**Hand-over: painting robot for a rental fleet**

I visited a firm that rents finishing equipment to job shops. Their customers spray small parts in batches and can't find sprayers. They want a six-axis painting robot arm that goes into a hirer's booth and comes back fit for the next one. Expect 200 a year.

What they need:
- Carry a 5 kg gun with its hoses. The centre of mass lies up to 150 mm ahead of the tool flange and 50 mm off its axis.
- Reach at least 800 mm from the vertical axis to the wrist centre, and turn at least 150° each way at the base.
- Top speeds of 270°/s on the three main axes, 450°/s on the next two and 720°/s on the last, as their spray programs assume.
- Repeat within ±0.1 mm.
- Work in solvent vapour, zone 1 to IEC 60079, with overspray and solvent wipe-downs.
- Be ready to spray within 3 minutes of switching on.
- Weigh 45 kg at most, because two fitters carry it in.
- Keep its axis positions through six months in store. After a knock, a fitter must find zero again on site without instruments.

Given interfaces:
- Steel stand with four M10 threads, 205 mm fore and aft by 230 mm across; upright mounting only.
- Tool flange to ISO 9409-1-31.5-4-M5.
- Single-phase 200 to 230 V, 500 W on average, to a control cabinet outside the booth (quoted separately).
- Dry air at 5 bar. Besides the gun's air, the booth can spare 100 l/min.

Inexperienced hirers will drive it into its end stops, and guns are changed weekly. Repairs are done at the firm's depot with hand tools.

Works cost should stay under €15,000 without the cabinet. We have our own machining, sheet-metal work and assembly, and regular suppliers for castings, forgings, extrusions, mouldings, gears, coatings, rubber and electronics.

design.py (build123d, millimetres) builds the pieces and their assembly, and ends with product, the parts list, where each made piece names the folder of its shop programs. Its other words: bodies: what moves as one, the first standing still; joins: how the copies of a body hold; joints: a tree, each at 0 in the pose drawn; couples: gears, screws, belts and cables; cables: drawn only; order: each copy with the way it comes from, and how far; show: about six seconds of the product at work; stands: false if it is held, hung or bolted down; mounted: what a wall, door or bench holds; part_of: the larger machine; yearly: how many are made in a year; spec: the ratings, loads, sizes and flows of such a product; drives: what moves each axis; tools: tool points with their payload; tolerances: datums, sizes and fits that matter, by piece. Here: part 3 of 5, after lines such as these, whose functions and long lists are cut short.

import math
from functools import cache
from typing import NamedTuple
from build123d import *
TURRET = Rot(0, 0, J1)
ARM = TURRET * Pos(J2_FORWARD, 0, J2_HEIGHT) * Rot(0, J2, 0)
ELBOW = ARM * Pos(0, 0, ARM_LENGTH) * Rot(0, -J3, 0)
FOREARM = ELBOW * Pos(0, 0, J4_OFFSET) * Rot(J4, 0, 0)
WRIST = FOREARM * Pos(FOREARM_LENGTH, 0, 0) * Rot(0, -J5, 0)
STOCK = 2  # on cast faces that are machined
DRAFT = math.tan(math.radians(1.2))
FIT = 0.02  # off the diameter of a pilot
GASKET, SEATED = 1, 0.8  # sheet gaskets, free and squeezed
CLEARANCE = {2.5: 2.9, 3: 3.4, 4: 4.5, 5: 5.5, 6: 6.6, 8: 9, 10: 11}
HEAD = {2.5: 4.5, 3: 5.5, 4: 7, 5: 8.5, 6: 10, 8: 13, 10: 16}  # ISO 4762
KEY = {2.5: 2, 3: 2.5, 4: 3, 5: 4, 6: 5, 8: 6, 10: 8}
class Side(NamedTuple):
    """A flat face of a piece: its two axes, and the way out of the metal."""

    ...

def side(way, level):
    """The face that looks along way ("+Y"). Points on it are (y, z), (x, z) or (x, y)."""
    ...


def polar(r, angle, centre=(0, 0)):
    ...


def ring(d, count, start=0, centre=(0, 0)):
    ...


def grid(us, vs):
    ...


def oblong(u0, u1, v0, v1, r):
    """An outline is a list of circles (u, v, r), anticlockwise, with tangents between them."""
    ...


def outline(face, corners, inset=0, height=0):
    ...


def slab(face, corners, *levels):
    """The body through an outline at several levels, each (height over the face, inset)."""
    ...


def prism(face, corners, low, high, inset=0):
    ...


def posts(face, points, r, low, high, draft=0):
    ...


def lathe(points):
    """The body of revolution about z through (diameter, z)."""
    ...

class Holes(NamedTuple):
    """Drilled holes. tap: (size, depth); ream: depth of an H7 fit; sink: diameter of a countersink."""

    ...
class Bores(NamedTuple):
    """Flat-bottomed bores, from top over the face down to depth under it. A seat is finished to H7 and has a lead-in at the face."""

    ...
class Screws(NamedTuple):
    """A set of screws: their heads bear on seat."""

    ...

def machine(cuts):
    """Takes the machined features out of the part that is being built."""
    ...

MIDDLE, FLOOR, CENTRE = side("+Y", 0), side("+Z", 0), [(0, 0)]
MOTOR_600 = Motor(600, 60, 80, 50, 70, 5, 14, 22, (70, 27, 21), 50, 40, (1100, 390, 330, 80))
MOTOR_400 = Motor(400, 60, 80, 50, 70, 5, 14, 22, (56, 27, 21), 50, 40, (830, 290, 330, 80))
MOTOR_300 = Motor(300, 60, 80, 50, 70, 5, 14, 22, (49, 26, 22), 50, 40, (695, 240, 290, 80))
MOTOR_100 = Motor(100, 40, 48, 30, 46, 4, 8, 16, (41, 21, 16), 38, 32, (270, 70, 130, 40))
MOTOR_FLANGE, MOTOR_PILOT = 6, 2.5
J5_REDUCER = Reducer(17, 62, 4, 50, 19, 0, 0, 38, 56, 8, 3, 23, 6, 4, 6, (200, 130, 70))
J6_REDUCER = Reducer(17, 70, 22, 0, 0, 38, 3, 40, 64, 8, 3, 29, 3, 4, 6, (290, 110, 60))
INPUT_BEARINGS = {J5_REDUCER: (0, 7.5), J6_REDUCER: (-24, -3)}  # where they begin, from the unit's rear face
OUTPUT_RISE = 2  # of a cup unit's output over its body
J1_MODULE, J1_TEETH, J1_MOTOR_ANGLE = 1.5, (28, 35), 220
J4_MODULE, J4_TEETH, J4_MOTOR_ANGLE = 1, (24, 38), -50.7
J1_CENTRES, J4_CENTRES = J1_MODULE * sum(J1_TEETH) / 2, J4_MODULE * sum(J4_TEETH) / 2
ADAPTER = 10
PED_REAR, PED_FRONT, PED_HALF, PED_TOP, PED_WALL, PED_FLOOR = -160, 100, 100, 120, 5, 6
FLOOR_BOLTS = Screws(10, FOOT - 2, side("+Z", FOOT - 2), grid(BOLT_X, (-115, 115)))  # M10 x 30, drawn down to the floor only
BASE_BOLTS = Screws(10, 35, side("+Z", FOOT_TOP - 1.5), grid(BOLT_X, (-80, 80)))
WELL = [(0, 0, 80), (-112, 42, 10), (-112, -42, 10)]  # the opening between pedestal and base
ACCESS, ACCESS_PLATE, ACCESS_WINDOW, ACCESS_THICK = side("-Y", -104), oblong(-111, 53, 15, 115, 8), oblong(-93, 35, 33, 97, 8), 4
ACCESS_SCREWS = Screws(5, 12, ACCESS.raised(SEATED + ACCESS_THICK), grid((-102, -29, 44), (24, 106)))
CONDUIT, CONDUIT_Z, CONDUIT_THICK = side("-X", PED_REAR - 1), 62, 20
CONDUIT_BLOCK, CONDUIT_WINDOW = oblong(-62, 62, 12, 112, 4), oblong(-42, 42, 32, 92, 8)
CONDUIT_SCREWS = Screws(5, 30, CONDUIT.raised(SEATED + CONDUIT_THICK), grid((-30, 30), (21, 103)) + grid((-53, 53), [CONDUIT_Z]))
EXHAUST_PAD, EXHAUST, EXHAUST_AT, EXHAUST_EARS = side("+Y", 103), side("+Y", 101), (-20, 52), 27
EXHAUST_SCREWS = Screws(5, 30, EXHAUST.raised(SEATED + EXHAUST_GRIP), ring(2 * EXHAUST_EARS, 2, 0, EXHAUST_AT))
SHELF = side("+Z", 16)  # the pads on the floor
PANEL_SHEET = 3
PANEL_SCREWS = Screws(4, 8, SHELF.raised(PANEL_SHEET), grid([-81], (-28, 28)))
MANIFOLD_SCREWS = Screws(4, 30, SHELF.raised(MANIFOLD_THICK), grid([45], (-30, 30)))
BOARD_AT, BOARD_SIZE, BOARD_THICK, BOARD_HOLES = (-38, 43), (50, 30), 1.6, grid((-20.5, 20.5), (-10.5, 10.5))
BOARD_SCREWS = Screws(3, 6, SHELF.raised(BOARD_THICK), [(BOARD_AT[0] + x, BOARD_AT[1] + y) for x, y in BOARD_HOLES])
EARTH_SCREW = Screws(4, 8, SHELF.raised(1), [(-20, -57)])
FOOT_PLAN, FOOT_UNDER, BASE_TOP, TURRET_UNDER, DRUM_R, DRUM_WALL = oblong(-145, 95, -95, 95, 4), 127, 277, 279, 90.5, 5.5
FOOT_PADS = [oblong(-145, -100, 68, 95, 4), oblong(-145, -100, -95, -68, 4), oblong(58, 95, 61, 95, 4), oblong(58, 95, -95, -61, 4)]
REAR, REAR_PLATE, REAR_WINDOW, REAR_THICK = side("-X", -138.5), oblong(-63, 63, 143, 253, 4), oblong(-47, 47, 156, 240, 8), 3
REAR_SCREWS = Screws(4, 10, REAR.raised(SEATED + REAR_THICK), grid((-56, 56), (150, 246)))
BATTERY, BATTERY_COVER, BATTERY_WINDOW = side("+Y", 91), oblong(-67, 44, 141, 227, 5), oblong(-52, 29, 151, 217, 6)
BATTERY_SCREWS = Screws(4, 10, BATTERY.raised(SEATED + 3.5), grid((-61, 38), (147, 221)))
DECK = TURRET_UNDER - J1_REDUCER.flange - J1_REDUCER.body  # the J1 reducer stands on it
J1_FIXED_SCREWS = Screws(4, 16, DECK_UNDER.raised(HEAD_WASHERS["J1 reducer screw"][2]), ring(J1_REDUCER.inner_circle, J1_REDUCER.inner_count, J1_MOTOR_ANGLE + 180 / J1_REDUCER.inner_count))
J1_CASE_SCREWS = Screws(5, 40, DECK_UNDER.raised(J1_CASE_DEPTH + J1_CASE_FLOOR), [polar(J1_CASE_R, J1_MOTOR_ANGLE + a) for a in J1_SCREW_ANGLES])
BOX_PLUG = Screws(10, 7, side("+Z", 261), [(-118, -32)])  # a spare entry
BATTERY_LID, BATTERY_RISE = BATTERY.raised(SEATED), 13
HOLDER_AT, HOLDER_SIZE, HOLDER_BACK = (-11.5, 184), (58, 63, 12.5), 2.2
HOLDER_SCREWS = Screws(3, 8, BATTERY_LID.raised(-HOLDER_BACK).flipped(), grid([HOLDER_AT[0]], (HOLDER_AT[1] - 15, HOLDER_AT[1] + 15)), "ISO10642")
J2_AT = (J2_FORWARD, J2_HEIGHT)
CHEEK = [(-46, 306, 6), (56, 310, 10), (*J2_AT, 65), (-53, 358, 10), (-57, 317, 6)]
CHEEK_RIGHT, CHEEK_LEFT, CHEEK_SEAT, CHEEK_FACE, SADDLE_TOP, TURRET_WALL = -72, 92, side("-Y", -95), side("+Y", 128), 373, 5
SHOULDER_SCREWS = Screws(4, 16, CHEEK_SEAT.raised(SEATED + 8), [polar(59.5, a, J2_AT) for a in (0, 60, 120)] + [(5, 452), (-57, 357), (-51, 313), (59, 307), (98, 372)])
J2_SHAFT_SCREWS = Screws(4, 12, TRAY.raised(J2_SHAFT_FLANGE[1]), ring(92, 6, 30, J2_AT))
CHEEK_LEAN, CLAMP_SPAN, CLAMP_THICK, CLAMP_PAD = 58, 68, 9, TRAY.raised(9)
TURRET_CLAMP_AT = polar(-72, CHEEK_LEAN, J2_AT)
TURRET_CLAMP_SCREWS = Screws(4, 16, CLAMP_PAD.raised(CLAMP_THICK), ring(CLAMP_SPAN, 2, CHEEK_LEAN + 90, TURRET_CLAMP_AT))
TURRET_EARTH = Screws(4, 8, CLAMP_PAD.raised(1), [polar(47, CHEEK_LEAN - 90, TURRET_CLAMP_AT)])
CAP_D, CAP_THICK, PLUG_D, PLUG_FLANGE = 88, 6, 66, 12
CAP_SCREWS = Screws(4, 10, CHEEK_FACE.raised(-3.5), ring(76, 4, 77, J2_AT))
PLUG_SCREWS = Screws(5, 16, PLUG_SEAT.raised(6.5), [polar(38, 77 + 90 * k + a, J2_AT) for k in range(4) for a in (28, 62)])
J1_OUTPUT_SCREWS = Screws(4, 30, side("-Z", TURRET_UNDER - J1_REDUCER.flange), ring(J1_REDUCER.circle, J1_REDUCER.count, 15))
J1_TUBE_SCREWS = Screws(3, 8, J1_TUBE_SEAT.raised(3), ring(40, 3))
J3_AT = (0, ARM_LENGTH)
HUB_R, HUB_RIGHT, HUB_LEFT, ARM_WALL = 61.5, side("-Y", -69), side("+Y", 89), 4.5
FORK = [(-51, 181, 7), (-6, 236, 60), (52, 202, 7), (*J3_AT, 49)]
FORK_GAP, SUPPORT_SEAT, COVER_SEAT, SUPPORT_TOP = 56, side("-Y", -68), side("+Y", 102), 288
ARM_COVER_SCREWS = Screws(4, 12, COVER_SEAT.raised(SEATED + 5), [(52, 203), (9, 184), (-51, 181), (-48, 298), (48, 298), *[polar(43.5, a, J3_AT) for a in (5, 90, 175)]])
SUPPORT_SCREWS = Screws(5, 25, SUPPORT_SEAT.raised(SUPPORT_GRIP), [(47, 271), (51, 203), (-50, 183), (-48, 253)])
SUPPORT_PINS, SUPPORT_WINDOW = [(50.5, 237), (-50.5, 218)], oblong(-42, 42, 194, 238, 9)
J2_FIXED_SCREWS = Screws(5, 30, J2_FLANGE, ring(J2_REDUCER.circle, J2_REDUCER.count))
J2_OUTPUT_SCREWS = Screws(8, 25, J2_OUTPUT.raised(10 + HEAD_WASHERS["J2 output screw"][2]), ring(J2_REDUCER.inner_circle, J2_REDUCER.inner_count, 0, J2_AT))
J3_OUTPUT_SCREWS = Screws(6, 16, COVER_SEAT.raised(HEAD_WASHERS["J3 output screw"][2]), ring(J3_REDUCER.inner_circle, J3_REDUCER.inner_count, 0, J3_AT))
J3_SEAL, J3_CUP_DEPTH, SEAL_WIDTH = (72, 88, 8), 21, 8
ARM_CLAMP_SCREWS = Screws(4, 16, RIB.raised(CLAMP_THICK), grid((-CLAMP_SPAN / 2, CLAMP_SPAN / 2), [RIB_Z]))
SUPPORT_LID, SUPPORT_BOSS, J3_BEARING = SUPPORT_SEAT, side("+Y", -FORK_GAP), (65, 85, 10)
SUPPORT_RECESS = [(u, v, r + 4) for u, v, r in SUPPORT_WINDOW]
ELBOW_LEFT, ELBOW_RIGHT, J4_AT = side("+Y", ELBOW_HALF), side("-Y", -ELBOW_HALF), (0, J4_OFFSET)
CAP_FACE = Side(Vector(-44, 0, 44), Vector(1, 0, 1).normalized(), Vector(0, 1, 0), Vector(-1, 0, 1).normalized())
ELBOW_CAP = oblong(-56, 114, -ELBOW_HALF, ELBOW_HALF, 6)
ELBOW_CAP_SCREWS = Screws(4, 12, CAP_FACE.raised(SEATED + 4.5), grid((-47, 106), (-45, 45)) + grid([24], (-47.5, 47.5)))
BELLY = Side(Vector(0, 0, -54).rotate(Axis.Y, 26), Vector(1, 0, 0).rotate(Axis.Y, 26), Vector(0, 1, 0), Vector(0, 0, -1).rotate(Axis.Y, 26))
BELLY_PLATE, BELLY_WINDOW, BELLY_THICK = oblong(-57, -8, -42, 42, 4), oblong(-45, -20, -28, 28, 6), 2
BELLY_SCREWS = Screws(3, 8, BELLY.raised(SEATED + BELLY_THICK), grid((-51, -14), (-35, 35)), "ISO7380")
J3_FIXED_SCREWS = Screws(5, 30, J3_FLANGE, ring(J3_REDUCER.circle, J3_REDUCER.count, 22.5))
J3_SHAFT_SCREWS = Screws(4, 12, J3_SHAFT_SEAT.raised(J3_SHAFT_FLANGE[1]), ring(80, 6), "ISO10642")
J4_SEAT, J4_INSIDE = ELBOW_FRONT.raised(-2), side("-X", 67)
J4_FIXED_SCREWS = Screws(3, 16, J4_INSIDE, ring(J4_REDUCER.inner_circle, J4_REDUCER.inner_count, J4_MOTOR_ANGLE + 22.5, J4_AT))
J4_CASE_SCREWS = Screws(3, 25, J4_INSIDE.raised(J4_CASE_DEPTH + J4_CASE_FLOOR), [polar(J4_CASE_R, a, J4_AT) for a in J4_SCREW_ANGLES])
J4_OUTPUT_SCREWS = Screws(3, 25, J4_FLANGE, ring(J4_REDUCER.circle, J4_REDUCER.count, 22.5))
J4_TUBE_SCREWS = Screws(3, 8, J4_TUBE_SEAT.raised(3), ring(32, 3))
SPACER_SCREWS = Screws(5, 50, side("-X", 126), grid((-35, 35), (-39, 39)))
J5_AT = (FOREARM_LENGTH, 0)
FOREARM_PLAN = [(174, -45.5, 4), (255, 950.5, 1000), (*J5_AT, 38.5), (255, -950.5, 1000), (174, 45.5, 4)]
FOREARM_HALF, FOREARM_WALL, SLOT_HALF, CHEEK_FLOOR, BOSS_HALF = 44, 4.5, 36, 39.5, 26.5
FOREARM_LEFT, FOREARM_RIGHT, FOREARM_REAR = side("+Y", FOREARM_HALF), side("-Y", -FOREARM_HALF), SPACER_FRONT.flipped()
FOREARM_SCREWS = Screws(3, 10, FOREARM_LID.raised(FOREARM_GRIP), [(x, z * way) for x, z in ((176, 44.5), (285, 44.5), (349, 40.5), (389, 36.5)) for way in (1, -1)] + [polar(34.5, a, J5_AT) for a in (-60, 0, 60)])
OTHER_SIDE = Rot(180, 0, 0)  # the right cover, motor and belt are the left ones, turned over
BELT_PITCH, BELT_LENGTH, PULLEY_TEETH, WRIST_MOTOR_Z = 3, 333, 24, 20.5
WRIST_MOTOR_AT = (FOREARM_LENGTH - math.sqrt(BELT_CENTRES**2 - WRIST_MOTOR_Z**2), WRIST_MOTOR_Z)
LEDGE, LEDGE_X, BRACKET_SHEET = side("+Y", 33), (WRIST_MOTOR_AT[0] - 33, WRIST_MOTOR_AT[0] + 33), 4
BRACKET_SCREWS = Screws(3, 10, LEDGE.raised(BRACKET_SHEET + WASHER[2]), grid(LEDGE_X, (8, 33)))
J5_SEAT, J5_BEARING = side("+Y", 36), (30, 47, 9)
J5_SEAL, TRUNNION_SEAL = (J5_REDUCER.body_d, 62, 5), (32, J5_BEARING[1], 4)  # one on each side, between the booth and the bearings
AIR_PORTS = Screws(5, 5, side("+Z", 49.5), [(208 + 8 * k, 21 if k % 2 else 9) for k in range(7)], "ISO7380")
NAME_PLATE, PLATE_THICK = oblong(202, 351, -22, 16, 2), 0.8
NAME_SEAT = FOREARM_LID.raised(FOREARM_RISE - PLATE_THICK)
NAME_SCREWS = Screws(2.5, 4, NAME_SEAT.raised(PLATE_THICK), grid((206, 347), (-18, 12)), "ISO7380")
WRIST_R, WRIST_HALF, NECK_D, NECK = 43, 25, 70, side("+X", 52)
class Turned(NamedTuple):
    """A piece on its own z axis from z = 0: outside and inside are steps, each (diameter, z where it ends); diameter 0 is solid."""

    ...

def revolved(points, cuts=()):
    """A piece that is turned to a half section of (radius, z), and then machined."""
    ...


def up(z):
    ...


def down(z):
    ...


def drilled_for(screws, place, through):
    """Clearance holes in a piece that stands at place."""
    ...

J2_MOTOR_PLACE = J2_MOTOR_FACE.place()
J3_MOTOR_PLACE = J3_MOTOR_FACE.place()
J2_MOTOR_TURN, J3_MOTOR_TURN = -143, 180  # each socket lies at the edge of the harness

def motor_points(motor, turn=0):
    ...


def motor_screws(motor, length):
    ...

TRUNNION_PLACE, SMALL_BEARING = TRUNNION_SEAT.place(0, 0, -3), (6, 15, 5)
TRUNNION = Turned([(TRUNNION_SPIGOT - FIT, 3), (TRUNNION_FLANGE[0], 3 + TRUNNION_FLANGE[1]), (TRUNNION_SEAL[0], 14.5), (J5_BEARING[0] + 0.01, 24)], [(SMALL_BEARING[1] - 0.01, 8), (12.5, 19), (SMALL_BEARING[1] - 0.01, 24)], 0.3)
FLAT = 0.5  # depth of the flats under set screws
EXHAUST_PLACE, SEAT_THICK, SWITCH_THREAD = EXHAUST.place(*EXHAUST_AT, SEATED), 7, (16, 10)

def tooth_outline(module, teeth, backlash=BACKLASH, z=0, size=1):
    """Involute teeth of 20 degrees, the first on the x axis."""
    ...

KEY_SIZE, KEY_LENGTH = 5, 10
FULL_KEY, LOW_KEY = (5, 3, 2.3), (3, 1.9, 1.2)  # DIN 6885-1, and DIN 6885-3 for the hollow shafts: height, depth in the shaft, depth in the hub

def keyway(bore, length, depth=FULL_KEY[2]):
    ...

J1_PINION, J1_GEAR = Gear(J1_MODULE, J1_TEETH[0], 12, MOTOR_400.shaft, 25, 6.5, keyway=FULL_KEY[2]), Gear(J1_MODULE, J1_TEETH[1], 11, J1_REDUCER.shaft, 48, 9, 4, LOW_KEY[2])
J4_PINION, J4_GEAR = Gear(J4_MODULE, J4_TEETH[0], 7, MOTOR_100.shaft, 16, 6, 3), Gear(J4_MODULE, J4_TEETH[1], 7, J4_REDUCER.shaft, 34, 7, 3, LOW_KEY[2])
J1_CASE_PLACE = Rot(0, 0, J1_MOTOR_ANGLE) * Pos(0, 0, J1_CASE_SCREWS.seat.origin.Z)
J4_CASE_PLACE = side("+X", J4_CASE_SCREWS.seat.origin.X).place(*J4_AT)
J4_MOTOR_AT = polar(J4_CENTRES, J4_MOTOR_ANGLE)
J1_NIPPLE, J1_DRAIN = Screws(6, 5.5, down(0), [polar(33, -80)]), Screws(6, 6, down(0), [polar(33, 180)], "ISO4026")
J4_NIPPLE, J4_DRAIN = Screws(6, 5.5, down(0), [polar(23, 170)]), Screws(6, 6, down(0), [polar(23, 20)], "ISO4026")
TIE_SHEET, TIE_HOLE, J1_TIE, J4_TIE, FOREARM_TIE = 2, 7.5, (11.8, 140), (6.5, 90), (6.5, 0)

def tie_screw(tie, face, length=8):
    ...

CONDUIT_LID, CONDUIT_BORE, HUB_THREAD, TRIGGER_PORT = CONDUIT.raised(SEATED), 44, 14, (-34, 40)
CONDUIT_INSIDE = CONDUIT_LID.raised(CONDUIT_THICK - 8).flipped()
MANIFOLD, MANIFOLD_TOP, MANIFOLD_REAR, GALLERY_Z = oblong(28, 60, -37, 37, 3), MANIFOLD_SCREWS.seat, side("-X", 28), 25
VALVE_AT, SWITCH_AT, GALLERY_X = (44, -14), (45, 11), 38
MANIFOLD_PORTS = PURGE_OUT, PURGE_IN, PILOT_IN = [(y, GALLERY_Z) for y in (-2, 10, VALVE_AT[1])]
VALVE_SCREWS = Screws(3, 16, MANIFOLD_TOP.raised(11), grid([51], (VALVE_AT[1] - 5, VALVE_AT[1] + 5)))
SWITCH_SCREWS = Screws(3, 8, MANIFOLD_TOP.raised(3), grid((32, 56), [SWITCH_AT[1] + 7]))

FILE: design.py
# ---------------------------------------------------------------- pieces cut from sheet; each is drawn on its own underside
def flat_on(face, corners):
    """An outline or a list of points on a face, as seen from outside it."""
    mirrored = face.u.cross(face.v).dot(face.out) < 0
    return [(c[0], -c[1], *c[2:]) for c in corners[::-1]] if mirrored else list(corners)


def plate(face, corners, thick, holes=(), windows=(), bosses=()):
    """holes, bosses: (points, diameter); bosses keep material round the holes beside a window."""
    with BuildPart() as part:
        with BuildSketch():
            add(Face(outline(FLOOR, flat_on(face, corners))))
            for window, inset in windows:
                opening = Face(outline(FLOOR, flat_on(face, window), inset))
                kept = [Face(outline(FLOOR, [(*p, d / 2)])) for points, d in bosses for p in flat_on(face, points)]
                add(opening.cut(*kept) if kept else opening, mode=Mode.SUBTRACT)
            for points, d in holes:
                with Locations(*flat_on(face, points)):
                    Circle(d / 2, mode=Mode.SUBTRACT)
        extrude(amount=thick)
    return part.part


def holes_for(screws):
    return screws.points, CLEARANCE[screws.size]


REFERENCE_PORT = (27, 89)  # lets the pressure switch feel the booth
ACCESS_CUTS = [Screws(5, 0, up(ACCESS_THICK), flat_on(ACCESS, [REFERENCE_PORT])).tapped(0, through=ACCESS_THICK)]


def access_blank():
    return plate(ACCESS, ACCESS_PLATE, ACCESS_THICK, [holes_for(ACCESS_SCREWS)])


def make_access_plate():
    with BuildPart() as part:
        add(access_blank())
        machine(ACCESS_CUTS)
    return part.part


def make_rear_plate():
    return plate(REAR, REAR_PLATE, REAR_THICK, [holes_for(REAR_SCREWS)])


def make_elbow_plate():
    return plate(BELLY, BELLY_PLATE, BELLY_THICK, [holes_for(BELLY_SCREWS)])


def make_name_plate():
    return plate(NAME_SEAT, NAME_PLATE, PLATE_THICK, [holes_for(NAME_SCREWS)])


LEAN = math.degrees(math.atan(DRAFT))
PED_FACE = Side(Vector(PED_FRONT, 0, -STOCK), Vector(0, 1, 0), Vector(0, 0, 1).rotate(Axis.Y, -LEAN), Vector(1, 0, 0).rotate(Axis.Y, -LEAN))


def make_rating_plate():
    return plate(PED_FACE, oblong(-69, 71, 25, 108, 1.5), PLATE_THICK)


def make_approval_plate():
    return plate(EXHAUST_PAD, oblong(-133, -65, 50, 110, 1.5), PLATE_THICK)


def make_warning_plate():
    return plate(EXHAUST_PAD, oblong(-54, 14, 95, 111, 1.5), PLATE_THICK)


def gasket(face, corners, screws, window=None, width=5):
    """It follows a cover's rim, or covers its face round a window."""
    points, d = holes_for(screws)
    return plate(face, corners, GASKET, [(points, d)], [(window, 0) if window else (corners, width)], [(points, d + 6)])


def squeezed(face):
    return face.place(0, 0, (SEATED - GASKET) / 2)


def make_access_gasket():
    return gasket(ACCESS, ACCESS_PLATE, ACCESS_SCREWS, ACCESS_WINDOW)


def make_conduit_gasket():
    return gasket(CONDUIT, CONDUIT_BLOCK, CONDUIT_SCREWS, CONDUIT_WINDOW)


def make_exhaust_gasket():
    return gasket(EXHAUST, [(*EXHAUST_AT, 36)], EXHAUST_SCREWS, [(*EXHAUST_AT, 13.5)])


def make_rear_gasket():
    return gasket(REAR, REAR_PLATE, REAR_SCREWS, REAR_WINDOW)


def make_battery_gasket():
    return gasket(BATTERY, BATTERY_COVER, BATTERY_SCREWS, BATTERY_WINDOW)


def make_shoulder_gasket():
    return gasket(CHEEK_SEAT, CHEEK, SHOULDER_SCREWS)


def make_shoulder_cap_gasket():
    return gasket(CHEEK_FACE, [(*J2_AT, CAP_D / 2)], CAP_SCREWS, [(*J2_AT, 29)])


def make_arm_gasket():
    return gasket(COVER_SEAT, FORK, ARM_COVER_SCREWS)


def make_support_gasket():
    return plate(SUPPORT_SEAT, [(u, v, r - 0.3) for u, v, r in SUPPORT_RECESS], GASKET, windows=[(SUPPORT_WINDOW, 0)])


def make_elbow_cap_gasket():
    return gasket(CAP_FACE, ELBOW_CAP, ELBOW_CAP_SCREWS, width=7)

def make_elbow_plate_gasket():
    return gasket(BELLY, BELLY_PLATE, BELLY_SCREWS, BELLY_WINDOW)


def make_forearm_gasket():
    return gasket(FOREARM_LEFT, FOREARM_PLAN, FOREARM_SCREWS, width=4)


FOAM = 10  # squeezed to the height of the base's corner pads


def make_base_seal():
    with BuildPart() as seal:
        with BuildSketch():
            add(Face(outline(FLOOR, FOOT_PLAN, 0.5)))
            add([Face(outline(FLOOR, pad, -0.6)) for pad in FOOT_PADS], mode=Mode.SUBTRACT)
            add(Face(outline(FLOOR, WELL)), mode=Mode.SUBTRACT)
        extrude(amount=FOAM)
    return seal.part


class Angle(NamedTuple):
    """A strip that lies from x = 0 to leg and is bent up at x = 0, to height over its underside; the radius is one thickness."""

    thick: float
    leg: float
    height: float
    width: float

    def solid(self):
        t = self.thick
        with BuildPart() as strip:
            with BuildSketch(Plane.XZ) as section:
                Polygon((-t, 0), (self.leg, 0), (self.leg, t), (0, t), (0, self.height), (-t, self.height), align=None)
                fillet(section.vertices().sort_by_distance((-t, 0, 0))[0], 2 * t)
                fillet(section.vertices().sort_by_distance((0, t, 0))[0], t)
            extrude(amount=self.width / 2, both=True)
        return strip.part


# The wrist motor's bracket: drawn on its outer face, the tab toward the motor.
BRACKET, BRACKET_MOTOR_X, BRACKET_SLOT, BRACKET_BORE = Angle(BRACKET_SHEET, 93, 21, 40), 52, (7, 4), MOTOR_100.pilot + 0.2
BRACKET_PLACE = LEDGE.flipped().place(WRIST_MOTOR_AT[0] - BRACKET_MOTOR_X, WRIST_MOTOR_Z, -BRACKET_SHEET)
BELT_SLACK = 5  # the motor slides so far toward the wrist, and the belt lifts over the flanges
BRACKET_SLOTS = [(x - WRIST_MOTOR_AT[0] + BRACKET_MOTOR_X + BRACKET_SLOT[0] / 2 - BELT_SLACK, z - WRIST_MOTOR_Z) for x, z in BRACKET_SCREWS.points]
TENSION_SCREW = Screws(4, 25, side("-X", -10), [(0, 15)])  # its tip bears on the rear ledge
BRACKET_CUTS = [Screws(4, 0, up(BRACKET_SHEET), ring(MOTOR_100.circle, 2, -45, (BRACKET_MOTOR_X, 0))).tapped(0, through=BRACKET_SHEET), TENSION_SCREW.tapped(-TENSION_SCREW.seat.origin.X - BRACKET_SHEET, through=BRACKET_SHEET)]


def make_motor_bracket():
    with BuildPart() as bracket:
        add(BRACKET.solid())
        with BuildSketch():
            with Locations((BRACKET_MOTOR_X, 0)):
                Circle(BRACKET_BORE / 2)
            with Locations(*BRACKET_SLOTS):
                SlotCenterToCenter(*BRACKET_SLOT)
        extrude(amount=BRACKET_SHEET, mode=Mode.SUBTRACT)
        machine(BRACKET_CUTS)
    return bracket.part


# A tongue beside the harness, to which it is tied: under J1's tube, and at both ends of J4's
TIE_BRACKET, TIE_AT, TIE_NOTCH, TIE_BAND = Angle(TIE_SHEET, 12, 64, 12), 57, (4, 6), (4.8, 1.2)


def make_tie_bracket():
    with BuildPart() as bracket:
        add(TIE_BRACKET.solid())
        with BuildSketch(Plane.YZ):
            with Locations(*grid((-TIE_BRACKET.width / 2, TIE_BRACKET.width / 2), [TIE_AT])):
                Rectangle(*TIE_NOTCH)
        extrude(amount=-TIE_SHEET, mode=Mode.SUBTRACT)
        with BuildSketch():
            with Locations((TIE_HOLE, 0)):
                Circle(CLEARANCE[3] / 2)
        extrude(amount=TIE_SHEET, mode=Mode.SUBTRACT)
    return bracket.part


# The connector panel in the pedestal
PANEL, PANEL_X, SOCKET_SIZE, SOCKET_SPOTS, SOCKET_EARS = Angle(PANEL_SHEET, 26, 74, 80), -100, (22, 36), grid((19, -19), [42]), 24
SOCKET_WINDOW = tuple(size + 0.6 for size in SOCKET_SIZE)
PANEL_PLACE = SHELF.place(PANEL_X, 0)
SOCKET_SCREWS = Screws(3, 6, side("+X", 3), [(y, z + way * SOCKET_EARS) for y, z in SOCKET_SPOTS for way in (1, -1)])
PANEL_CUTS = [SOCKET_SCREWS.tapped(3, through=PANEL.thick)]


def make_connector_panel():
    with BuildPart() as panel:
        add(PANEL.solid())
        with BuildSketch(Plane.YZ):
            with Locations(*SOCKET_SPOTS):
                Rectangle(*SOCKET_WINDOW)
        extrude(amount=-PANEL.thick, mode=Mode.SUBTRACT)
        machine([drilled_for(PANEL_SCREWS, PANEL_PLACE, PANEL.thick), *PANEL_CUTS])
    return panel.part


def make_battery_board():
    """Passes the cells' 6 V on to the encoders, and holds it for ten minutes while the cells are changed."""
    return plate(FLOOR, oblong(-BOARD_SIZE[0] / 2, BOARD_SIZE[0] / 2, -BOARD_SIZE[1] / 2, BOARD_SIZE[1] / 2, 2), BOARD_THICK, [(BOARD_HOLES, 3.2)])


# ---------------------------------------------------------------- bought parts
def by_diameters(points, cuts=()):
    return revolved([(d / 2, z) for d, z in points], cuts)


def tube(inner, outer, low, high):
    return by_diameters([(inner, low), (outer, low), (outer, high), (inner, high)])


@cache
def screw(size, length, kind="ISO4762"):
    tip, head = min(0.12 * size, 0.6), HEAD[size]
    shank = [(0, -length), (size - 2 * tip, -length), (size, tip - length)]
    top, shape = {
        "ISO4762": (size, [(size, 0), (head, 0), (head, 0.9 * size), (0.9 * head, size)]),
        "ISO7380": (0.55 * size, [(size, 0), (1.9 * size, 0), (1.9 * size, 0.08 * size), (1.72 * size, 0.22 * size), (1.35 * size, 0.42 * size), (0.8 * size, 0.55 * size)]),
        "ISO10642": (0, [(size, -0.62 * size), (2.24 * size, 0)]),
        "ISO4026": (0, [(size, 0)]),
    }[kind]
    across = KEY[size] if kind == "ISO4762" else (0.5 if kind == "ISO4026" else 0.62) * size
    with BuildPart() as part:
        add(lathe([*shank, *shape, (0, top)]))
        with BuildSketch(Plane.XY.offset(top)):
            RegularPolygon(across / 2, 6, major_radius=False)
        extrude(amount=-(0.55 if kind == "ISO4762" else 0.4) * size, mode=Mode.SUBTRACT)
    return part.part


@cache
def bearing_ring(size, inner):
    """Half of a sealed ball bearing; the balls are part of the outer ring."""
    bore, outer, width = size
    step, race = bore + (outer - bore) / 3, bore + (outer - bore) / 5
    low, high = (bore, step) if inner else (step + 0.1, outer)
    groove = [(race + 0.1 * (not inner), width / 2)]
    face = [(step + 0.1 * (not inner), width * k / 10) for k in (3, 7)]
    if inner:
        return by_diameters([(bore + 0.6, 0), (high, 0), face[0], *groove, face[1], (high, width), (bore + 0.6, width), (bore, width - 0.3), (bore, 0.3)])
    return by_diameters([(outer - 0.6, 0), (outer, 0.3), (outer, width - 0.3), (outer - 0.6, width), (outer - step + bore, width), (low, width - 0.4), face[1], *groove, face[0], (low, 0.4), (outer - step + bore, 0)])


def lip_seal(size):
    """Its back, at z = 0, faces the booth, and its open side the purge or the grease. Its rubber skin is 0.3 over the bore."""
    shaft, bore, width = size
    k, back = min((bore - shaft) / 12, 1), min(0.3 * width, 1.8)
    lip = [(shaft + 5 * k, back), (shaft + 4 * k, 0.8 * width), (shaft + 1.5 * k, 0.8 * width), (shaft - 0.3, 0.6 * width)]
    return by_diameters([(shaft + 2 * k, 0), (bore + 0.3, 0), (bore + 0.3, width), (bore - 3 * k, width), (bore - 3 * k, back), *lip])


def o_ring(size):
    return Solid.make_torus((size[0] + size[1]) / 2, size[1] / 2)


def parallel_key(kind=FULL_KEY):
    """It stands on x = 0."""
    return prism(side("+X", 0), [(0, way * (KEY_LENGTH - KEY_SIZE) / 2, KEY_SIZE / 2) for way in (-1, 1)], 0, kind[0])


SHAFT_SEAT, KEY_Z, END_WASHER = 4, 16, (4.3, 16, 2)  # a keyed shaft: its shoulder, its key's middle, the washer on its end
MOTOR_KEY = Pos(MOTOR_400.shaft / 2 - FULL_KEY[1], 0, KEY_Z)


# J2's encoder reaches into the hollow shaft. It plugs onto its motor once the arm stands between the cheeks, and is changed from there.
ENCODER_SCREWS, ENCODER_THREAD = Screws(3, 25, down(-sum(MOTOR_600.lengths)), ring(28, 2, 90)), 6
BRAKE_HOLES = Bores(ENCODER_SCREWS.seat.raised(-MOTOR_600.lengths[2]), ENCODER_SCREWS.points, ENCODER_SCREWS.size, ENCODER_THREAD, 0.1)


def wheel_key(wheel):
    return Pos(wheel.bore / 2 - LOW_KEY[1], 0, wheel.width + wheel.hub - KEY_LENGTH / 2 - 1)


def power_socket(motor):
    """Where the cable for power and brake ends, and the way that it leaves. J2's motor has flying leads, potted in at this place."""
    z = -motor.lengths[0]
    return (Vector(motor.frame / 2 - 2, 0, z - 12), Vector(0, 0, -1)) if motor.frame == 60 else (Vector(-motor.frame / 2 - 3, 0, z - 4), Vector(-1, 0, 0))


def encoder_socket(motor):
    z = -sum(motor.lengths)
    return (Vector(0, 0, z - 4), Vector(0, 0, -1)) if motor.frame == 60 else (Vector(-motor.encoder_d / 2 - 5, 0, z + 7), Vector(-1, 0, 0))


@cache
def stator(motor):
    """Flange at z = 0, shaft toward +z."""
    length, half, drum = motor.lengths[0], motor.frame / 2, motor.frame / 2
    with BuildPart() as part:
        with BuildSketch():
            Rectangle(motor.frame, motor.frame)
            add(Face(outline(FLOOR, [(0, 0, motor.corner / 2)])).fuse(*[Face(outline(FLOOR, [(*p, motor.screw)])) for p in motor_points(motor) if motor.frame < 60]), mode=Mode.INTERSECT)
        extrude(amount=-length)
        add(posts(FLOOR, motor_points(motor), HEAD[motor.screw] / 2 + 1.5, -length, -MOTOR_FLANGE), mode=Mode.SUBTRACT)
        add(posts(FLOOR, motor_points(motor), CLEARANCE[motor.screw] / 2, -length, 0), mode=Mode.SUBTRACT)
        add(prism(FLOOR, [(0, 0, (motor.pilot - FIT) / 2)], 0, MOTOR_PILOT))
        x0, x1 = (motor.brake_d / 2, half + 1) if motor.frame == 60 else (-half - 3, -motor.brake_d / 2)
        add(prism(FLOOR, oblong(x0, x1, -6, 6, 1), -length - 12 + 3 * (motor.frame < 60), -length + 2))
        seat = motor.shaft + 3.1
        add(lathe([(0, 3), (seat, 3), (seat, -8), (drum + 1, -8), (drum + 1, 6 - length), (seat, 6 - length), (seat, -length), (0, -length)]), mode=Mode.SUBTRACT)
    return part.part


@cache
def rotor(motor):
    length, brake, _ = motor.lengths
    seat, drum, shaft, end = motor.shaft + 3, motor.frame / 2, motor.shaft - 0.01, motor.shaft_length
    shoulder = SHAFT_SEAT if motor.frame == 60 else 3
    with BuildPart() as part:
        add(lathe([(0, end), (shaft - 1, end), (shaft, end - 0.5), (shaft, shoulder), (seat, shoulder), (seat, -8.1), (drum, -8.1), (drum, 6.1 - length), (seat, 6.1 - length), (seat, -length - 1), (8, -length - 1), (8, -length - brake - 5), (0, -length - brake - 5)]))
        if motor.frame == 60:
            add(parallel_key().moved(MOTOR_KEY), mode=Mode.SUBTRACT)
            add(lathe([(0, end), (4, end), (4, end - 10), (0, end - 10)]), mode=Mode.SUBTRACT)
        else:
            add(Solid.make_box(2, 10, end, Plane((motor.shaft / 2 - FLAT, -5, shoulder))), mode=Mode.SUBTRACT)
    return part.part


@cache
def brake(motor):
    top, low, d = -motor.lengths[0], -sum(motor.lengths[:2]), motor.brake_d
    return by_diameters([(motor.shaft + 4, top), (d, top), (d, low + 2), (d - 4, low), (8.2, low), (8.2, top - 2), (motor.shaft + 4, top - 2)], [BRAKE_HOLES] * (motor is MOTOR_600))


@cache
def encoder(motor):
    top, low, d = -sum(motor.lengths[:2]), -sum(motor.lengths), motor.encoder_d
    with BuildPart() as part:
        add(lathe([(8.2, top), (d, top), (d, low + 3), (d - 6, low), (0, low), (0, top - 6), (8.2, top - 6)]))
        add(prism(FLOOR, oblong(-6, 6, -4, 4, 1), low - 4, low) if motor.frame == 60 else prism(FLOOR, oblong(-d / 2 - 5, -d / 2 + 3, -5, 5, 1), low + 3, low + 11))
        if motor is MOTOR_600:
            machine([ENCODER_SCREWS.clear(top - low)])
    return part.part


def cup_sizes(r):
    """Gear diameter, output face, and the output flange's thickness."""
    face = r.flange - 5 if r is J6_REDUCER else r.flange + r.body + OUTPUT_RISE
    return 2.5 * r.size, face, 2 * r.inner_screw + (2 if r.inner_screw < 4 else 0) - (r.inner_screw > 6)


def cup_housing(r, fixed):
    """The circular spline and the crossed roller bearing's outer ring of a cup unit: flange at z = 0, output toward +z."""
    gear, face, thick = cup_sizes(r)
    top, race = r.flange + r.body, gear + (2 if r in INPUT_BEARINGS else 10)
    outside = [(r.flange_d - FIT, 0), (r.flange_d - FIT, r.flange)] + ([(r.body_d - FIT, r.flange), (r.body_d - FIT, top - 1), (r.body_d - 2, top)] if r.body else [])
    rear = [(gear, 0)]
    if r in INPUT_BEARINGS:
        (near, far), (_, seat, width) = INPUT_BEARINGS[r], SMALL_BEARING
        hub = [(seat, far + width), (seat, far), (12.5, far), (12.5, near + width), (seat, near + width), (seat, near)]
        nose = [(24, near), (24, -r.pilot), (r.pilot_d - FIT, -r.pilot), (r.pilot_d - FIT, 0)]
        rear = [(gear, 2), *hub, *nose] if r is J6_REDUCER else [(gear, 2), (19, 2), (19, far + width), *hub]
    inside = [(r.output_d + 0.2, top), (r.output_d + 0.2, face - 4), (race, face - 4), (race, face - thick - 0.05), (gear, face - thick - 0.05)]
    return by_diameters(outside + inside + rear, [Holes(up(r.flange), flange_points(fixed), CLEARANCE[r.screw], r.flange + 0.3)] + ([Bores(up(r.flange - 2.5), flange_points(fixed), 7, 0, 3)] if r is J6_REDUCER else []))


def flange_points(screws):
    return [tuple(screws.seat.at(*p))[:2] for p in screws.points]


def cup_output(r, screws):
    """The flexspline with the output flange."""
    gear, face, thick = cup_sizes(r)
    race, bore, d = *((gear + 1.9, 0) if r in INPUT_BEARINGS else (gear + 9.9, 20)), r.output_d - FIT
    spigot = [(16 - FIT, face), (16 - FIT, face + 1.5), (0, face + 1.5)] if r is J6_REDUCER else [(bore, face)]
    section = [(gear - 0.1, 2.5), (gear - 0.1, face - thick), (race, face - thick), (race, face - 4.05), (d, face - 4.05), (d, face), *spigot, (bore, face - thick), (gear - 2, face - thick), (gear - 2, 2.5)]
    return by_diameters(section, [Bores(up(face), flange_points(screws), r.inner_screw, thick - 1, 0.1)])


def cup_generator(r):
    gear, face, thick = cup_sizes(r)
    if r not in INPUT_BEARINGS:
        low, high = SHAFT_SEAT - ADAPTER, MOTOR_400.shaft_length - ADAPTER + 0.5
        with BuildPart() as part:
            add(lathe([(r.shaft, low), (26, low), (26, 3), (gear - 2.1, 3), (gear - 2.1, 11), (26, 11), (26, high), (r.shaft, high)]))
            add(keyway(r.shaft, high - low).moved(Pos(0, 0, low)), mode=Mode.SUBTRACT)
        return part.part
    (end, seat), shoulder = (-44, -33.5) if r is J6_REDUCER else (-8.6, -0.5), INPUT_BEARINGS[r][1] + SMALL_BEARING[2]
    cam = [(gear - 2.1, 3), (gear - 2.1, 8)]
    disc = [(8, 3), *cam, (0, 8)] if r is J6_REDUCER else [(8, shoulder + 0.5), (20, shoulder + 0.5), (20, 3), *cam, (24, 8), (24, shoulder + 2.5), (0, shoulder + 2.5)]
    with BuildPart() as part:
        add(lathe([(0, end), (r.shaft, end), (r.shaft, shoulder), (8, shoulder), *disc]))
        add(Solid.make_box(2, 8, seat - end, Plane((r.shaft / 2 - FLAT, -4, end))), mode=Mode.SUBTRACT)
    return part.part


def hollow_housing(r, screws):
    """The circular spline and the crossed roller bearing's inner ring of a hollow unit: its face at z = 0, output toward +z."""
    gear, d, race, top = 2.5 * r.size, r.body_d - FIT, r.body_d - 6, r.body + r.flange - 6
    section = [(r.shaft + 4.1, 0), (d - 1, 0), (d, 0.5), (d, r.body - 0.3), (race, r.body - 0.3), (race, r.body + 4), (race + 6, r.body + 4), (race + 6, top), (gear, top), (gear, 4), (r.shaft + 4.1, 4)]
    return by_diameters(section, [Bores(down(0), flange_points(screws), r.inner_screw, 10, 0.1)])


def hollow_output(r, screws):
    """The flexspline with the output flange, which has a lead-in of 20 degrees for a lip seal."""
    gear, d, race, top = 2.5 * r.size, r.flange_d - FIT, r.body_d - 5.9, r.body + r.flange
    section = [(race, r.body), (d - 3, r.body), (d, r.body + 4), (d, top), (r.pilot_d - FIT, top), (r.pilot_d - FIT, top + r.pilot), (r.shaft + 0.1, top + r.pilot), (r.shaft + 0.1, top - 4), (gear - 2, top - 4), (gear - 2, 5),
               (gear - 0.1, 5), (gear - 0.1, top - 5.95), (race + 6, top - 5.95), (race + 6, r.body + 3.95), (race, r.body + 3.95)]
    return by_diameters(section, [Holes(up(top), flange_points(screws), CLEARANCE[r.screw], r.flange + 0.3)])


def hollow_generator(r, bore, wheel, hub):
    """Its hollow shaft carries the wheel, whose hub stands hub under the unit's face."""
    shoulder, end = -hub, -hub - wheel.width - wheel.hub
    gear, top, shaft, seat = 2.5 * r.size, r.body + r.flange + r.pilot - 1, r.shaft - 0.01, r.shaft + FIT
    with BuildPart() as part:
        add(lathe([(bore, end), (seat - 0.6, end), (seat, end + 0.3), (seat, shoulder), (r.shaft + 4, shoulder), (r.shaft + 4, 4.1), (gear - 2.1, 4.1), (gear - 2.1, 14), (shaft, 14), (shaft, top), (bore, top)]))
        add(parallel_key(LOW_KEY).moved(Pos(0, 0, end) * wheel_key(wheel)), mode=Mode.SUBTRACT)
    return part.part


PULLEY_D, PULLEY_WIDTH, PULLEY_Y = PULLEY_TEETH * BELT_PITCH / math.pi - 0.76, 8, 40.6  # HTD 3M


@cache
def pulley(bore):
    with BuildPart() as part:
        with BuildSketch():
            Circle(PULLEY_D / 2)
            with PolarLocations(PULLEY_D / 2 - 0.3, PULLEY_TEETH):
                Circle(0.95, mode=Mode.SUBTRACT)
        extrude(amount=PULLEY_WIDTH)
        add([prism(FLOOR, [(0, 0, 13)], z, z + 0.8) for z in (0, PULLEY_WIDTH - 0.8)])
        add(prism(FLOOR, [(0, 0, 4)], -0.6, 0)) if bore == 6 else None
        add([prism(FLOOR, [(0, 0, bore / 2)], -1, 9), prism(side("+X", 0), [(0, PULLEY_WIDTH / 2, 1.5)], 0, 12)], mode=Mode.SUBTRACT)
    return part.part


def belt():
    ends = [(*WRIST_MOTOR_AT, PULLEY_D / 2), (*J5_AT, PULLEY_D / 2)]
    return plate(MIDDLE, [(x, z, r + 1.2) for x, z, r in ends], 6, windows=[(ends, 0)])


MITRE_MODULE, MITRE_TEETH, MITRE_BACK, MITRE_SCREW_Z = 0.8, 20, 19, 14


def mitre_gear():
    """The cones' apex at the origin, the hub toward +z."""
    pitch = MITRE_MODULE * MITRE_TEETH / 2
    with BuildPart() as part:
        add(Solid.make_loft([tooth_outline(MITRE_MODULE, MITRE_TEETH, 0.22, z, z / pitch) for z in (4, 11)], ruled=True))
        add(lathe([(0, 6.6), (10, 6.6), (12.2, 5.5), (17.1, 7.45), (13.5, 9.25), (0, 9.25)]), mode=Mode.INTERSECT)
        add(lathe([(0, 9), (13, 9), (13, MITRE_BACK - 0.5), (8, MITRE_BACK - 0.5), (8, MITRE_BACK), (0, MITRE_BACK)]))
        add([prism(FLOOR, [(0, 0, 3)], 0, 20), prism(side("+X", 0), [(0, MITRE_SCREW_Z, 1.5)], 0, 8)], mode=Mode.SUBTRACT)
    return part.part


CELL_ROWS, CELL_LENGTH, CELL_HEIGHT = [15 * (k - 1.5) for k in range(4)], 50.3, 9.6


def cell():
    return by_diameters([(0, 0), (13.5, 0), (14.3, 0.5), (14.3, 48.6), (13.5, 49.1), (5.1, 49.1), (5.1, CELL_LENGTH), (0, CELL_LENGTH)])


def cell_holder():
    """Its back at z = 0; the cells lie along x, and snap past the walls between them."""
    length, width, height = HOLDER_SIZE
    with BuildPart() as part:
        add(prism(FLOOR, oblong(-length / 2, length / 2, -width / 2, width / 2, 2), 0, height))
        add([prism(side("+X", 0), [(y, CELL_HEIGHT, 7.3)], -CELL_LENGTH / 2, CELL_LENGTH / 2) for y in CELL_ROWS], mode=Mode.SUBTRACT)
        screws = HOLDER_SCREWS.seen_from(BATTERY_LID.flipped().place(*HOLDER_AT))
        machine([screws.sunk(height, 8), screws.clear(HOLDER_BACK)])
    return part.part


def board_capacitor():
    """Three cells of 1 F in series, potted together with their resistor."""
    return prism(FLOOR, oblong(-14, 14, -6, 6, 1), 0, 14)


def fitting():
    """A push-in fitting, M5 for a tube of 4."""
    return by_diameters([(2.5, -4), (5, -4), (5, 0), (8, 0), (8, 11), (4, 11), (4, 3), (2.5, 3)])


def conduit_fitting():
    """A potted feed-through: the conduit from the cabinet plugs into its mouth."""
    return by_diameters([(0, -HUB_THREAD), (CONDUIT_BORE, -HUB_THREAD), (CONDUIT_BORE, 0), (62, 0), (62, 5), (56, 8), (48, 8), (48, 20), (36, 20), (36, 0), (0, 0)])


def conduit_nut():
    with BuildPart() as nut:
        with BuildSketch():
            RegularPolygon(25, 6, major_radius=False)
            Circle(CONDUIT_BORE / 2, mode=Mode.SUBTRACT)
        extrude(amount=5)
    return nut.part


def socket():
    """A rectangular connector with its plug in it; the panel's face is at z = 0."""
    wide, high = SOCKET_SIZE
    with BuildPart() as part:
        add(prism(FLOOR, oblong(-wide / 2, wide / 2, -high / 2, high / 2, 1.5), -14, 14))
        add(prism(FLOOR, oblong(-wide / 2 - 2, wide / 2 + 2, -SOCKET_EARS - 4, SOCKET_EARS + 4, 3), 0, 3))
        machine([Holes(up(3), ring(2 * SOCKET_EARS, 2, 90), CLEARANCE[3], 3.3)])
    return part.part


def trigger_valve():
    x, y = VALVE_AT
    with BuildPart() as part:
        add(prism(MANIFOLD_TOP, oblong(x - 13, x + 11, y - 9, y + 9, 1.5), 0, 11))
        add(prism(MANIFOLD_TOP, oblong(x - 13, x + 2, y - 8, y + 8, 2), 11, 38))
        machine([VALVE_SCREWS.clear(11)])
    return part.part


def pressure_switch():
    x, y = SWITCH_AT
    with BuildPart() as part:
        add(prism(MANIFOLD_TOP, oblong(x - 17, x + 15, y - 11, y + 11, 2), 0, 3))
        add(prism(MANIFOLD_TOP, oblong(x - 9, x + 7, y - 11, y + 11, 3), 3, 30))
        machine([SWITCH_SCREWS.clear(3)])
    return part.part


def flow_switch():
    size, length = SWITCH_THREAD
    return by_diameters([(10, length), (size, length), (size, 0), (24, 0), (24, -34), (10, -34)])


def buffer(size, stud):
    """Urethane on steel, with a stud."""
    d, height = size
    return by_diameters([(0, -stud.length), (stud.size, -stud.length), (stud.size, 0), (d, 0), (d, 0.85 * height), (0.8 * d, height), (0, height)])


def box_plug():
    return by_diameters([(0, -BOX_PLUG.length), (BOX_PLUG.size, -BOX_PLUG.length), (BOX_PLUG.size, 0), (26, 0), (26, 5), (23, 7), (0, 7)])


def grease_nipple():
    """DIN 71412 A, M6 x 1."""
    with BuildPart() as part:
        add(lathe([(0, -J1_NIPPLE.length), (6, -J1_NIPPLE.length), (6, 3), (4.5, 4), (4.5, 5.5), (6.5, 7), (6.5, 7.5), (4, 9.5), (0, 9.5)]))
        with BuildSketch():
            RegularPolygon(3.5, 6, major_radius=False)
        extrude(amount=3)
    return part.part


def cable_tie(r):
    """Round a bundle of radius r on the z axis, and the neck of the tongue beside it."""
    (width, thick), neck = TIE_BAND, (TIE_BRACKET.width - TIE_NOTCH[0]) / 2
    loop = [(0, 0, r), *((r + TIE_SHEET - 0.3, way * neck, 0.3) for way in (-1, 1))]
    with BuildPart() as part:
        add(prism(FLOOR, loop, -width / 2, width / 2, -thick))
        add(prism(FLOOR, loop, -width, width), mode=Mode.SUBTRACT)
    return part.part


def lead_connector(size):
    """A keyed plug latched in its socket; the leads run along z."""
    wide, thick, long = size
    plan = oblong(-wide / 2, wide / 2, -thick / 2, thick / 2, 1.5)
    return slab(FLOOR, plan, (-long / 2, 1), (-long / 2 + 3, 0), (long / 2 - 3, 0), (long / 2, 1))


def dowel(d, length):
    return revolved(Turned([(d, length)], edge=0.1 * d).section())


# ---------------------------------------------------------------- where the drives and fittings stand
FIXED = Location()
LEFT, RIGHT = FOREARM, FOREARM * OTHER_SIDE
J1_UNIT, J4_UNIT = up(DECK).place(), J4_SEAT.place(*J4_AT)
J2_UNIT, J3_UNIT = J2_MOTOR_PLACE * Pos(0, 0, ADAPTER), J3_MOTOR_PLACE * Pos(0, 0, ADAPTER)
J5_UNIT, J6_UNIT = J5_SEAT.flipped().place(*J5_AT, -J5_REDUCER.flange), NECK.place()
J1_HUB, J4_HUB = 12, 7  # from a hollow unit's face to the hub of its gear
J1_MOTOR = J1_CASE_PLACE * Pos(J1_CENTRES, 0, 0) * Rot(0, 0, -90)
J2_MOTOR, J3_MOTOR = ARM * J2_MOTOR_PLACE * Rot(0, 0, J2_MOTOR_TURN), ELBOW * J3_MOTOR_PLACE * Rot(0, 0, J3_MOTOR_TURN)
J4_MOTOR = ELBOW * J4_CASE_PLACE * Pos(*J4_MOTOR_AT, 0)
J5_MOTOR, J6_MOTOR = (frame * LEDGE.place(*WRIST_MOTOR_AT) for frame in (LEFT, RIGHT))
J1_ROTOR, J4_ROTOR = J1_MOTOR * Rot(0, 0, 180 / J1_TEETH[0]), J4_MOTOR * Rot(0, 0, J4_MOTOR_ANGLE + 180 / J4_TEETH[0])
SHAFT_END = MOTOR_400.shaft_length + 0.5  # the end washer draws the hub against the shaft's shoulder
J1_PINION_PLACE = J1_ROTOR * down(SHAFT_END).place()
J4_PINION_PLACE = J4_ROTOR * down(MOTOR_100.shaft_length).place()
J1_GEAR_PLACE = J1_UNIT * Pos(0, 0, -J1_HUB - J1_GEAR.width - J1_GEAR.hub) * Rot(0, 0, J1_MOTOR_ANGLE)
J4_GEAR_PLACE = ELBOW * J4_UNIT * Pos(0, 0, -J4_HUB - J4_GEAR.width - J4_GEAR.hub) * Rot(0, 0, J4_MOTOR_ANGLE)
J6_INPUT = WRIST * side("+X", 0).place() * Rot(0, 0, 180 / MITRE_TEETH)
CROSS_MITRE = WRIST * side("-Y", 0).place()
MOTOR_PULLEYS = [motor * Pos(0, 0, PULLEY_Y - LEDGE.origin.Y) for motor in (J5_MOTOR, J6_MOTOR)]
J5_PULLEY, J6_PULLEY = FOREARM * side("+Y", PULLEY_Y).place(*J5_AT), WRIST * side("-Y", -PULLEY_Y).place()
J2_BEARING_PLACE, J3_BEARING_PLACE = ARM * HUB_RIGHT.flipped().place(0, 0, SEAL_WIDTH), ARM * SUPPORT_BOSS.flipped().place(*J3_AT, SEAL_WIDTH)
TRUNNION_SEAL_PLACE = FOREARM * side("-Y", -BOSS_HALF).place(*J5_AT)
J5_BEARING_PLACE = TRUNNION_SEAL_PLACE * Pos(0, 0, TRUNNION_SEAL[2])
SMALL_BEARING_PLACES = [WRIST * TRUNNION_PLACE * Pos(0, 0, z) for z in (end - SMALL_BEARING[2] for _, end in TRUNNION.inside[::2])]
HOLDER_PLACE = BATTERY_LID.flipped().place(*HOLDER_AT)
TURRET_CLAMP_PLACE = TURRET * CLAMP_PAD.place(*TURRET_CLAMP_AT) * Rot(0, 0, CHEEK_LEAN + 90)
FITTING_PLACES = [*(MANIFOLD_REAR.place(*p) for p in MANIFOLD_PORTS), CONDUIT_INSIDE.place(*TRIGGER_PORT), ACCESS.raised(SEATED).flipped().place(*REFERENCE_PORT)]
FOREARM_TIE_SEAT = J4_TUBE_SCREWS.seat
TIES = [(J1_CASE_PLACE, down(0), J1_TIE), (ELBOW * J4_CASE_PLACE, down(0), J4_TIE), (FOREARM, FOREARM_TIE_SEAT, FOREARM_TIE)]
TIE_AXES = [frame * Plane(face.origin, x_dir=face.at(*polar(1, angle)) - face.origin, z_dir=face.out).location for frame, face, (_, angle) in TIES]
END_SCREW = Screws(4, 10, up(SHAFT_END + END_WASHER[2]), CENTRE)


def set_screw(size, length, radius, z):
    """On the x axis, with its point at radius."""
    return Screws(size, length, side("+X", radius + length), [(0, z)], "ISO4026")


def gear_screw(gear, length):
    """It bears on the key, or else on the flat."""
    return set_screw(gear.set_screw, length, gear.bore / 2 + (LOW_KEY[0] - LOW_KEY[1] if gear.keyway else -FLAT), gear.width + gear.hub / 2)

# Each set of screws, with the body that carries it and the frame that it is given in. Those that show are A2; the others are 12.9 and go
# in with thread locker. Plugs, screws in through holes, and the flanges of drives, gear cases and hollow shafts go together with sealant.
# Drive screws are tightened to 2 (M3), 4.5 (M4), 9 (M5), 15 (M6) and 37 N m (M8), and have two diameters of thread in the T6 castings.
FASTENERS = {
    "Floor bolt": ("base", FIXED, FLOOR_BOLTS),
    "Base bolt": ("base", FIXED, BASE_BOLTS),
    "Access plate screw": ("base", FIXED, ACCESS_SCREWS),
    "Conduit block screw": ("base", FIXED, CONDUIT_SCREWS),
    "Exhaust screw": ("base", FIXED, EXHAUST_SCREWS),
    "Panel screw": ("base", FIXED, PANEL_SCREWS),
    "Socket screw": ("base", PANEL_PLACE, SOCKET_SCREWS),
    "Earth screw": ("base", FIXED, EARTH_SCREW),
    "Manifold screw": ("base", FIXED, MANIFOLD_SCREWS),
    "Gallery plug": ("base", FIXED, Screws(6, 6, side("+Y", 37), [(GALLERY_X, GALLERY_Z)], "ISO4026")),
    "Valve screw": ("base", FIXED, VALVE_SCREWS),
    "Switch screw": ("base", FIXED, SWITCH_SCREWS),
    "Board screw": ("base", FIXED, BOARD_SCREWS),
    "Rear plate screw": ("base", FIXED, REAR_SCREWS),
    "Battery cover screw": ("base", FIXED, BATTERY_SCREWS),
    "Holder screw": ("base", FIXED, HOLDER_SCREWS),
    "J1 reducer screw": ("base", FIXED, J1_FIXED_SCREWS),
    "J1 case screw": ("base", FIXED, J1_CASE_SCREWS),
    "J1 drain plug": ("base", J1_CASE_PLACE, J1_DRAIN),
    "J1 tie screw": ("base", J1_CASE_PLACE, tie_screw(J1_TIE, down(0))),
    "J1 motor screw": ("base", J1_MOTOR, motor_screws(MOTOR_400, 12)),
    "J1 shaft screw": ("J1 rotor", J1_ROTOR, END_SCREW),
    "J1 gear screw": ("J1 input", J1_GEAR_PLACE, gear_screw(J1_GEAR, 4)),
    "J1 output screw": ("turret", TURRET, J1_OUTPUT_SCREWS),
    "J1 tube screw": ("turret", TURRET, J1_TUBE_SCREWS),
    "Shoulder cover screw": ("turret", TURRET, SHOULDER_SCREWS),
    "J2 hollow shaft screw": ("turret", TURRET, J2_SHAFT_SCREWS),
    "Turret clamp screw": ("turret", TURRET, TURRET_CLAMP_SCREWS),
    "Turret earth screw": ("turret", TURRET, TURRET_EARTH),
    "J2 output screw": ("turret", TURRET, J2_OUTPUT_SCREWS),
    "J2 hub screw": ("turret", TURRET, PLUG_SCREWS),
    "Shoulder cap screw": ("turret", TURRET, CAP_SCREWS),
    "J2 reducer screw": ("upper arm", ARM, J2_FIXED_SCREWS),
    "J2 motor screw": ("upper arm", J2_MOTOR, motor_screws(MOTOR_600, 14)),
    "J2 encoder screw": ("upper arm", J2_MOTOR, ENCODER_SCREWS),
    "J2 shaft screw": ("J2 rotor", J2_MOTOR, END_SCREW),
    "Arm clamp screw": ("upper arm", ARM, ARM_CLAMP_SCREWS),
    "Arm cover screw": ("upper arm", ARM, ARM_COVER_SCREWS),
    "Support arm screw": ("upper arm", ARM, SUPPORT_SCREWS),
    "J3 output screw": ("upper arm", ARM, J3_OUTPUT_SCREWS),
    "J3 reducer screw": ("elbow", ELBOW, J3_FIXED_SCREWS),
    "J3 motor screw": ("elbow", J3_MOTOR, motor_screws(MOTOR_300, 14)),
    "J3 shaft screw": ("J3 rotor", J3_MOTOR, END_SCREW),
    "J3 hollow shaft screw": ("elbow", ELBOW, J3_SHAFT_SCREWS),
    "Elbow cap screw": ("elbow", ELBOW, ELBOW_CAP_SCREWS),
    "Elbow plate screw": ("elbow", ELBOW, BELLY_SCREWS),
    "J4 reducer screw": ("elbow", ELBOW, J4_FIXED_SCREWS),
    "J4 case screw": ("elbow", ELBOW, J4_CASE_SCREWS),
    "J4 drain plug": ("elbow", ELBOW * J4_CASE_PLACE, J4_DRAIN),
    "J4 tie screw": ("elbow", ELBOW * J4_CASE_PLACE, tie_screw(J4_TIE, down(0))),
    "J4 motor screw": ("elbow", J4_MOTOR, motor_screws(MOTOR_100, 12)),
    "J4 pinion screw": ("J4 rotor", J4_PINION_PLACE, gear_screw(J4_PINION, 4)),
    "J4 gear screw": ("J4 input", J4_GEAR_PLACE, gear_screw(J4_GEAR, 3)),
    "J4 output screw": ("forearm", FOREARM, J4_OUTPUT_SCREWS),
    "J4 tube screw": ("forearm", FOREARM, J4_TUBE_SCREWS._replace(points=J4_TUBE_SCREWS.points[1:])),
    "Forearm tie screw": ("forearm", FOREARM, tie_screw(FOREARM_TIE, FOREARM_TIE_SEAT, 10)),  # the tube's third screw
    "Spacer screw": ("forearm", FOREARM, SPACER_SCREWS),
    "Air port plug": ("forearm", FOREARM, AIR_PORTS),
    "Left cover screw": ("forearm", LEFT, FOREARM_SCREWS),
    "Right cover screw": ("forearm", RIGHT, FOREARM_SCREWS),
    "Name plate screw": ("forearm", RIGHT, NAME_SCREWS),
    "J5 motor screw": ("forearm", J5_MOTOR, motor_screws(MOTOR_100, 10)),
    "J6 motor screw": ("forearm", J6_MOTOR, motor_screws(MOTOR_100, 10)),
    "J5 bracket screw": ("forearm", LEFT, BRACKET_SCREWS),
    "J6 bracket screw": ("forearm", RIGHT, BRACKET_SCREWS),
    "J5 tension screw": ("forearm", LEFT * BRACKET_PLACE, TENSION_SCREW),
    "J6 tension screw": ("forearm", RIGHT * BRACKET_PLACE, TENSION_SCREW),
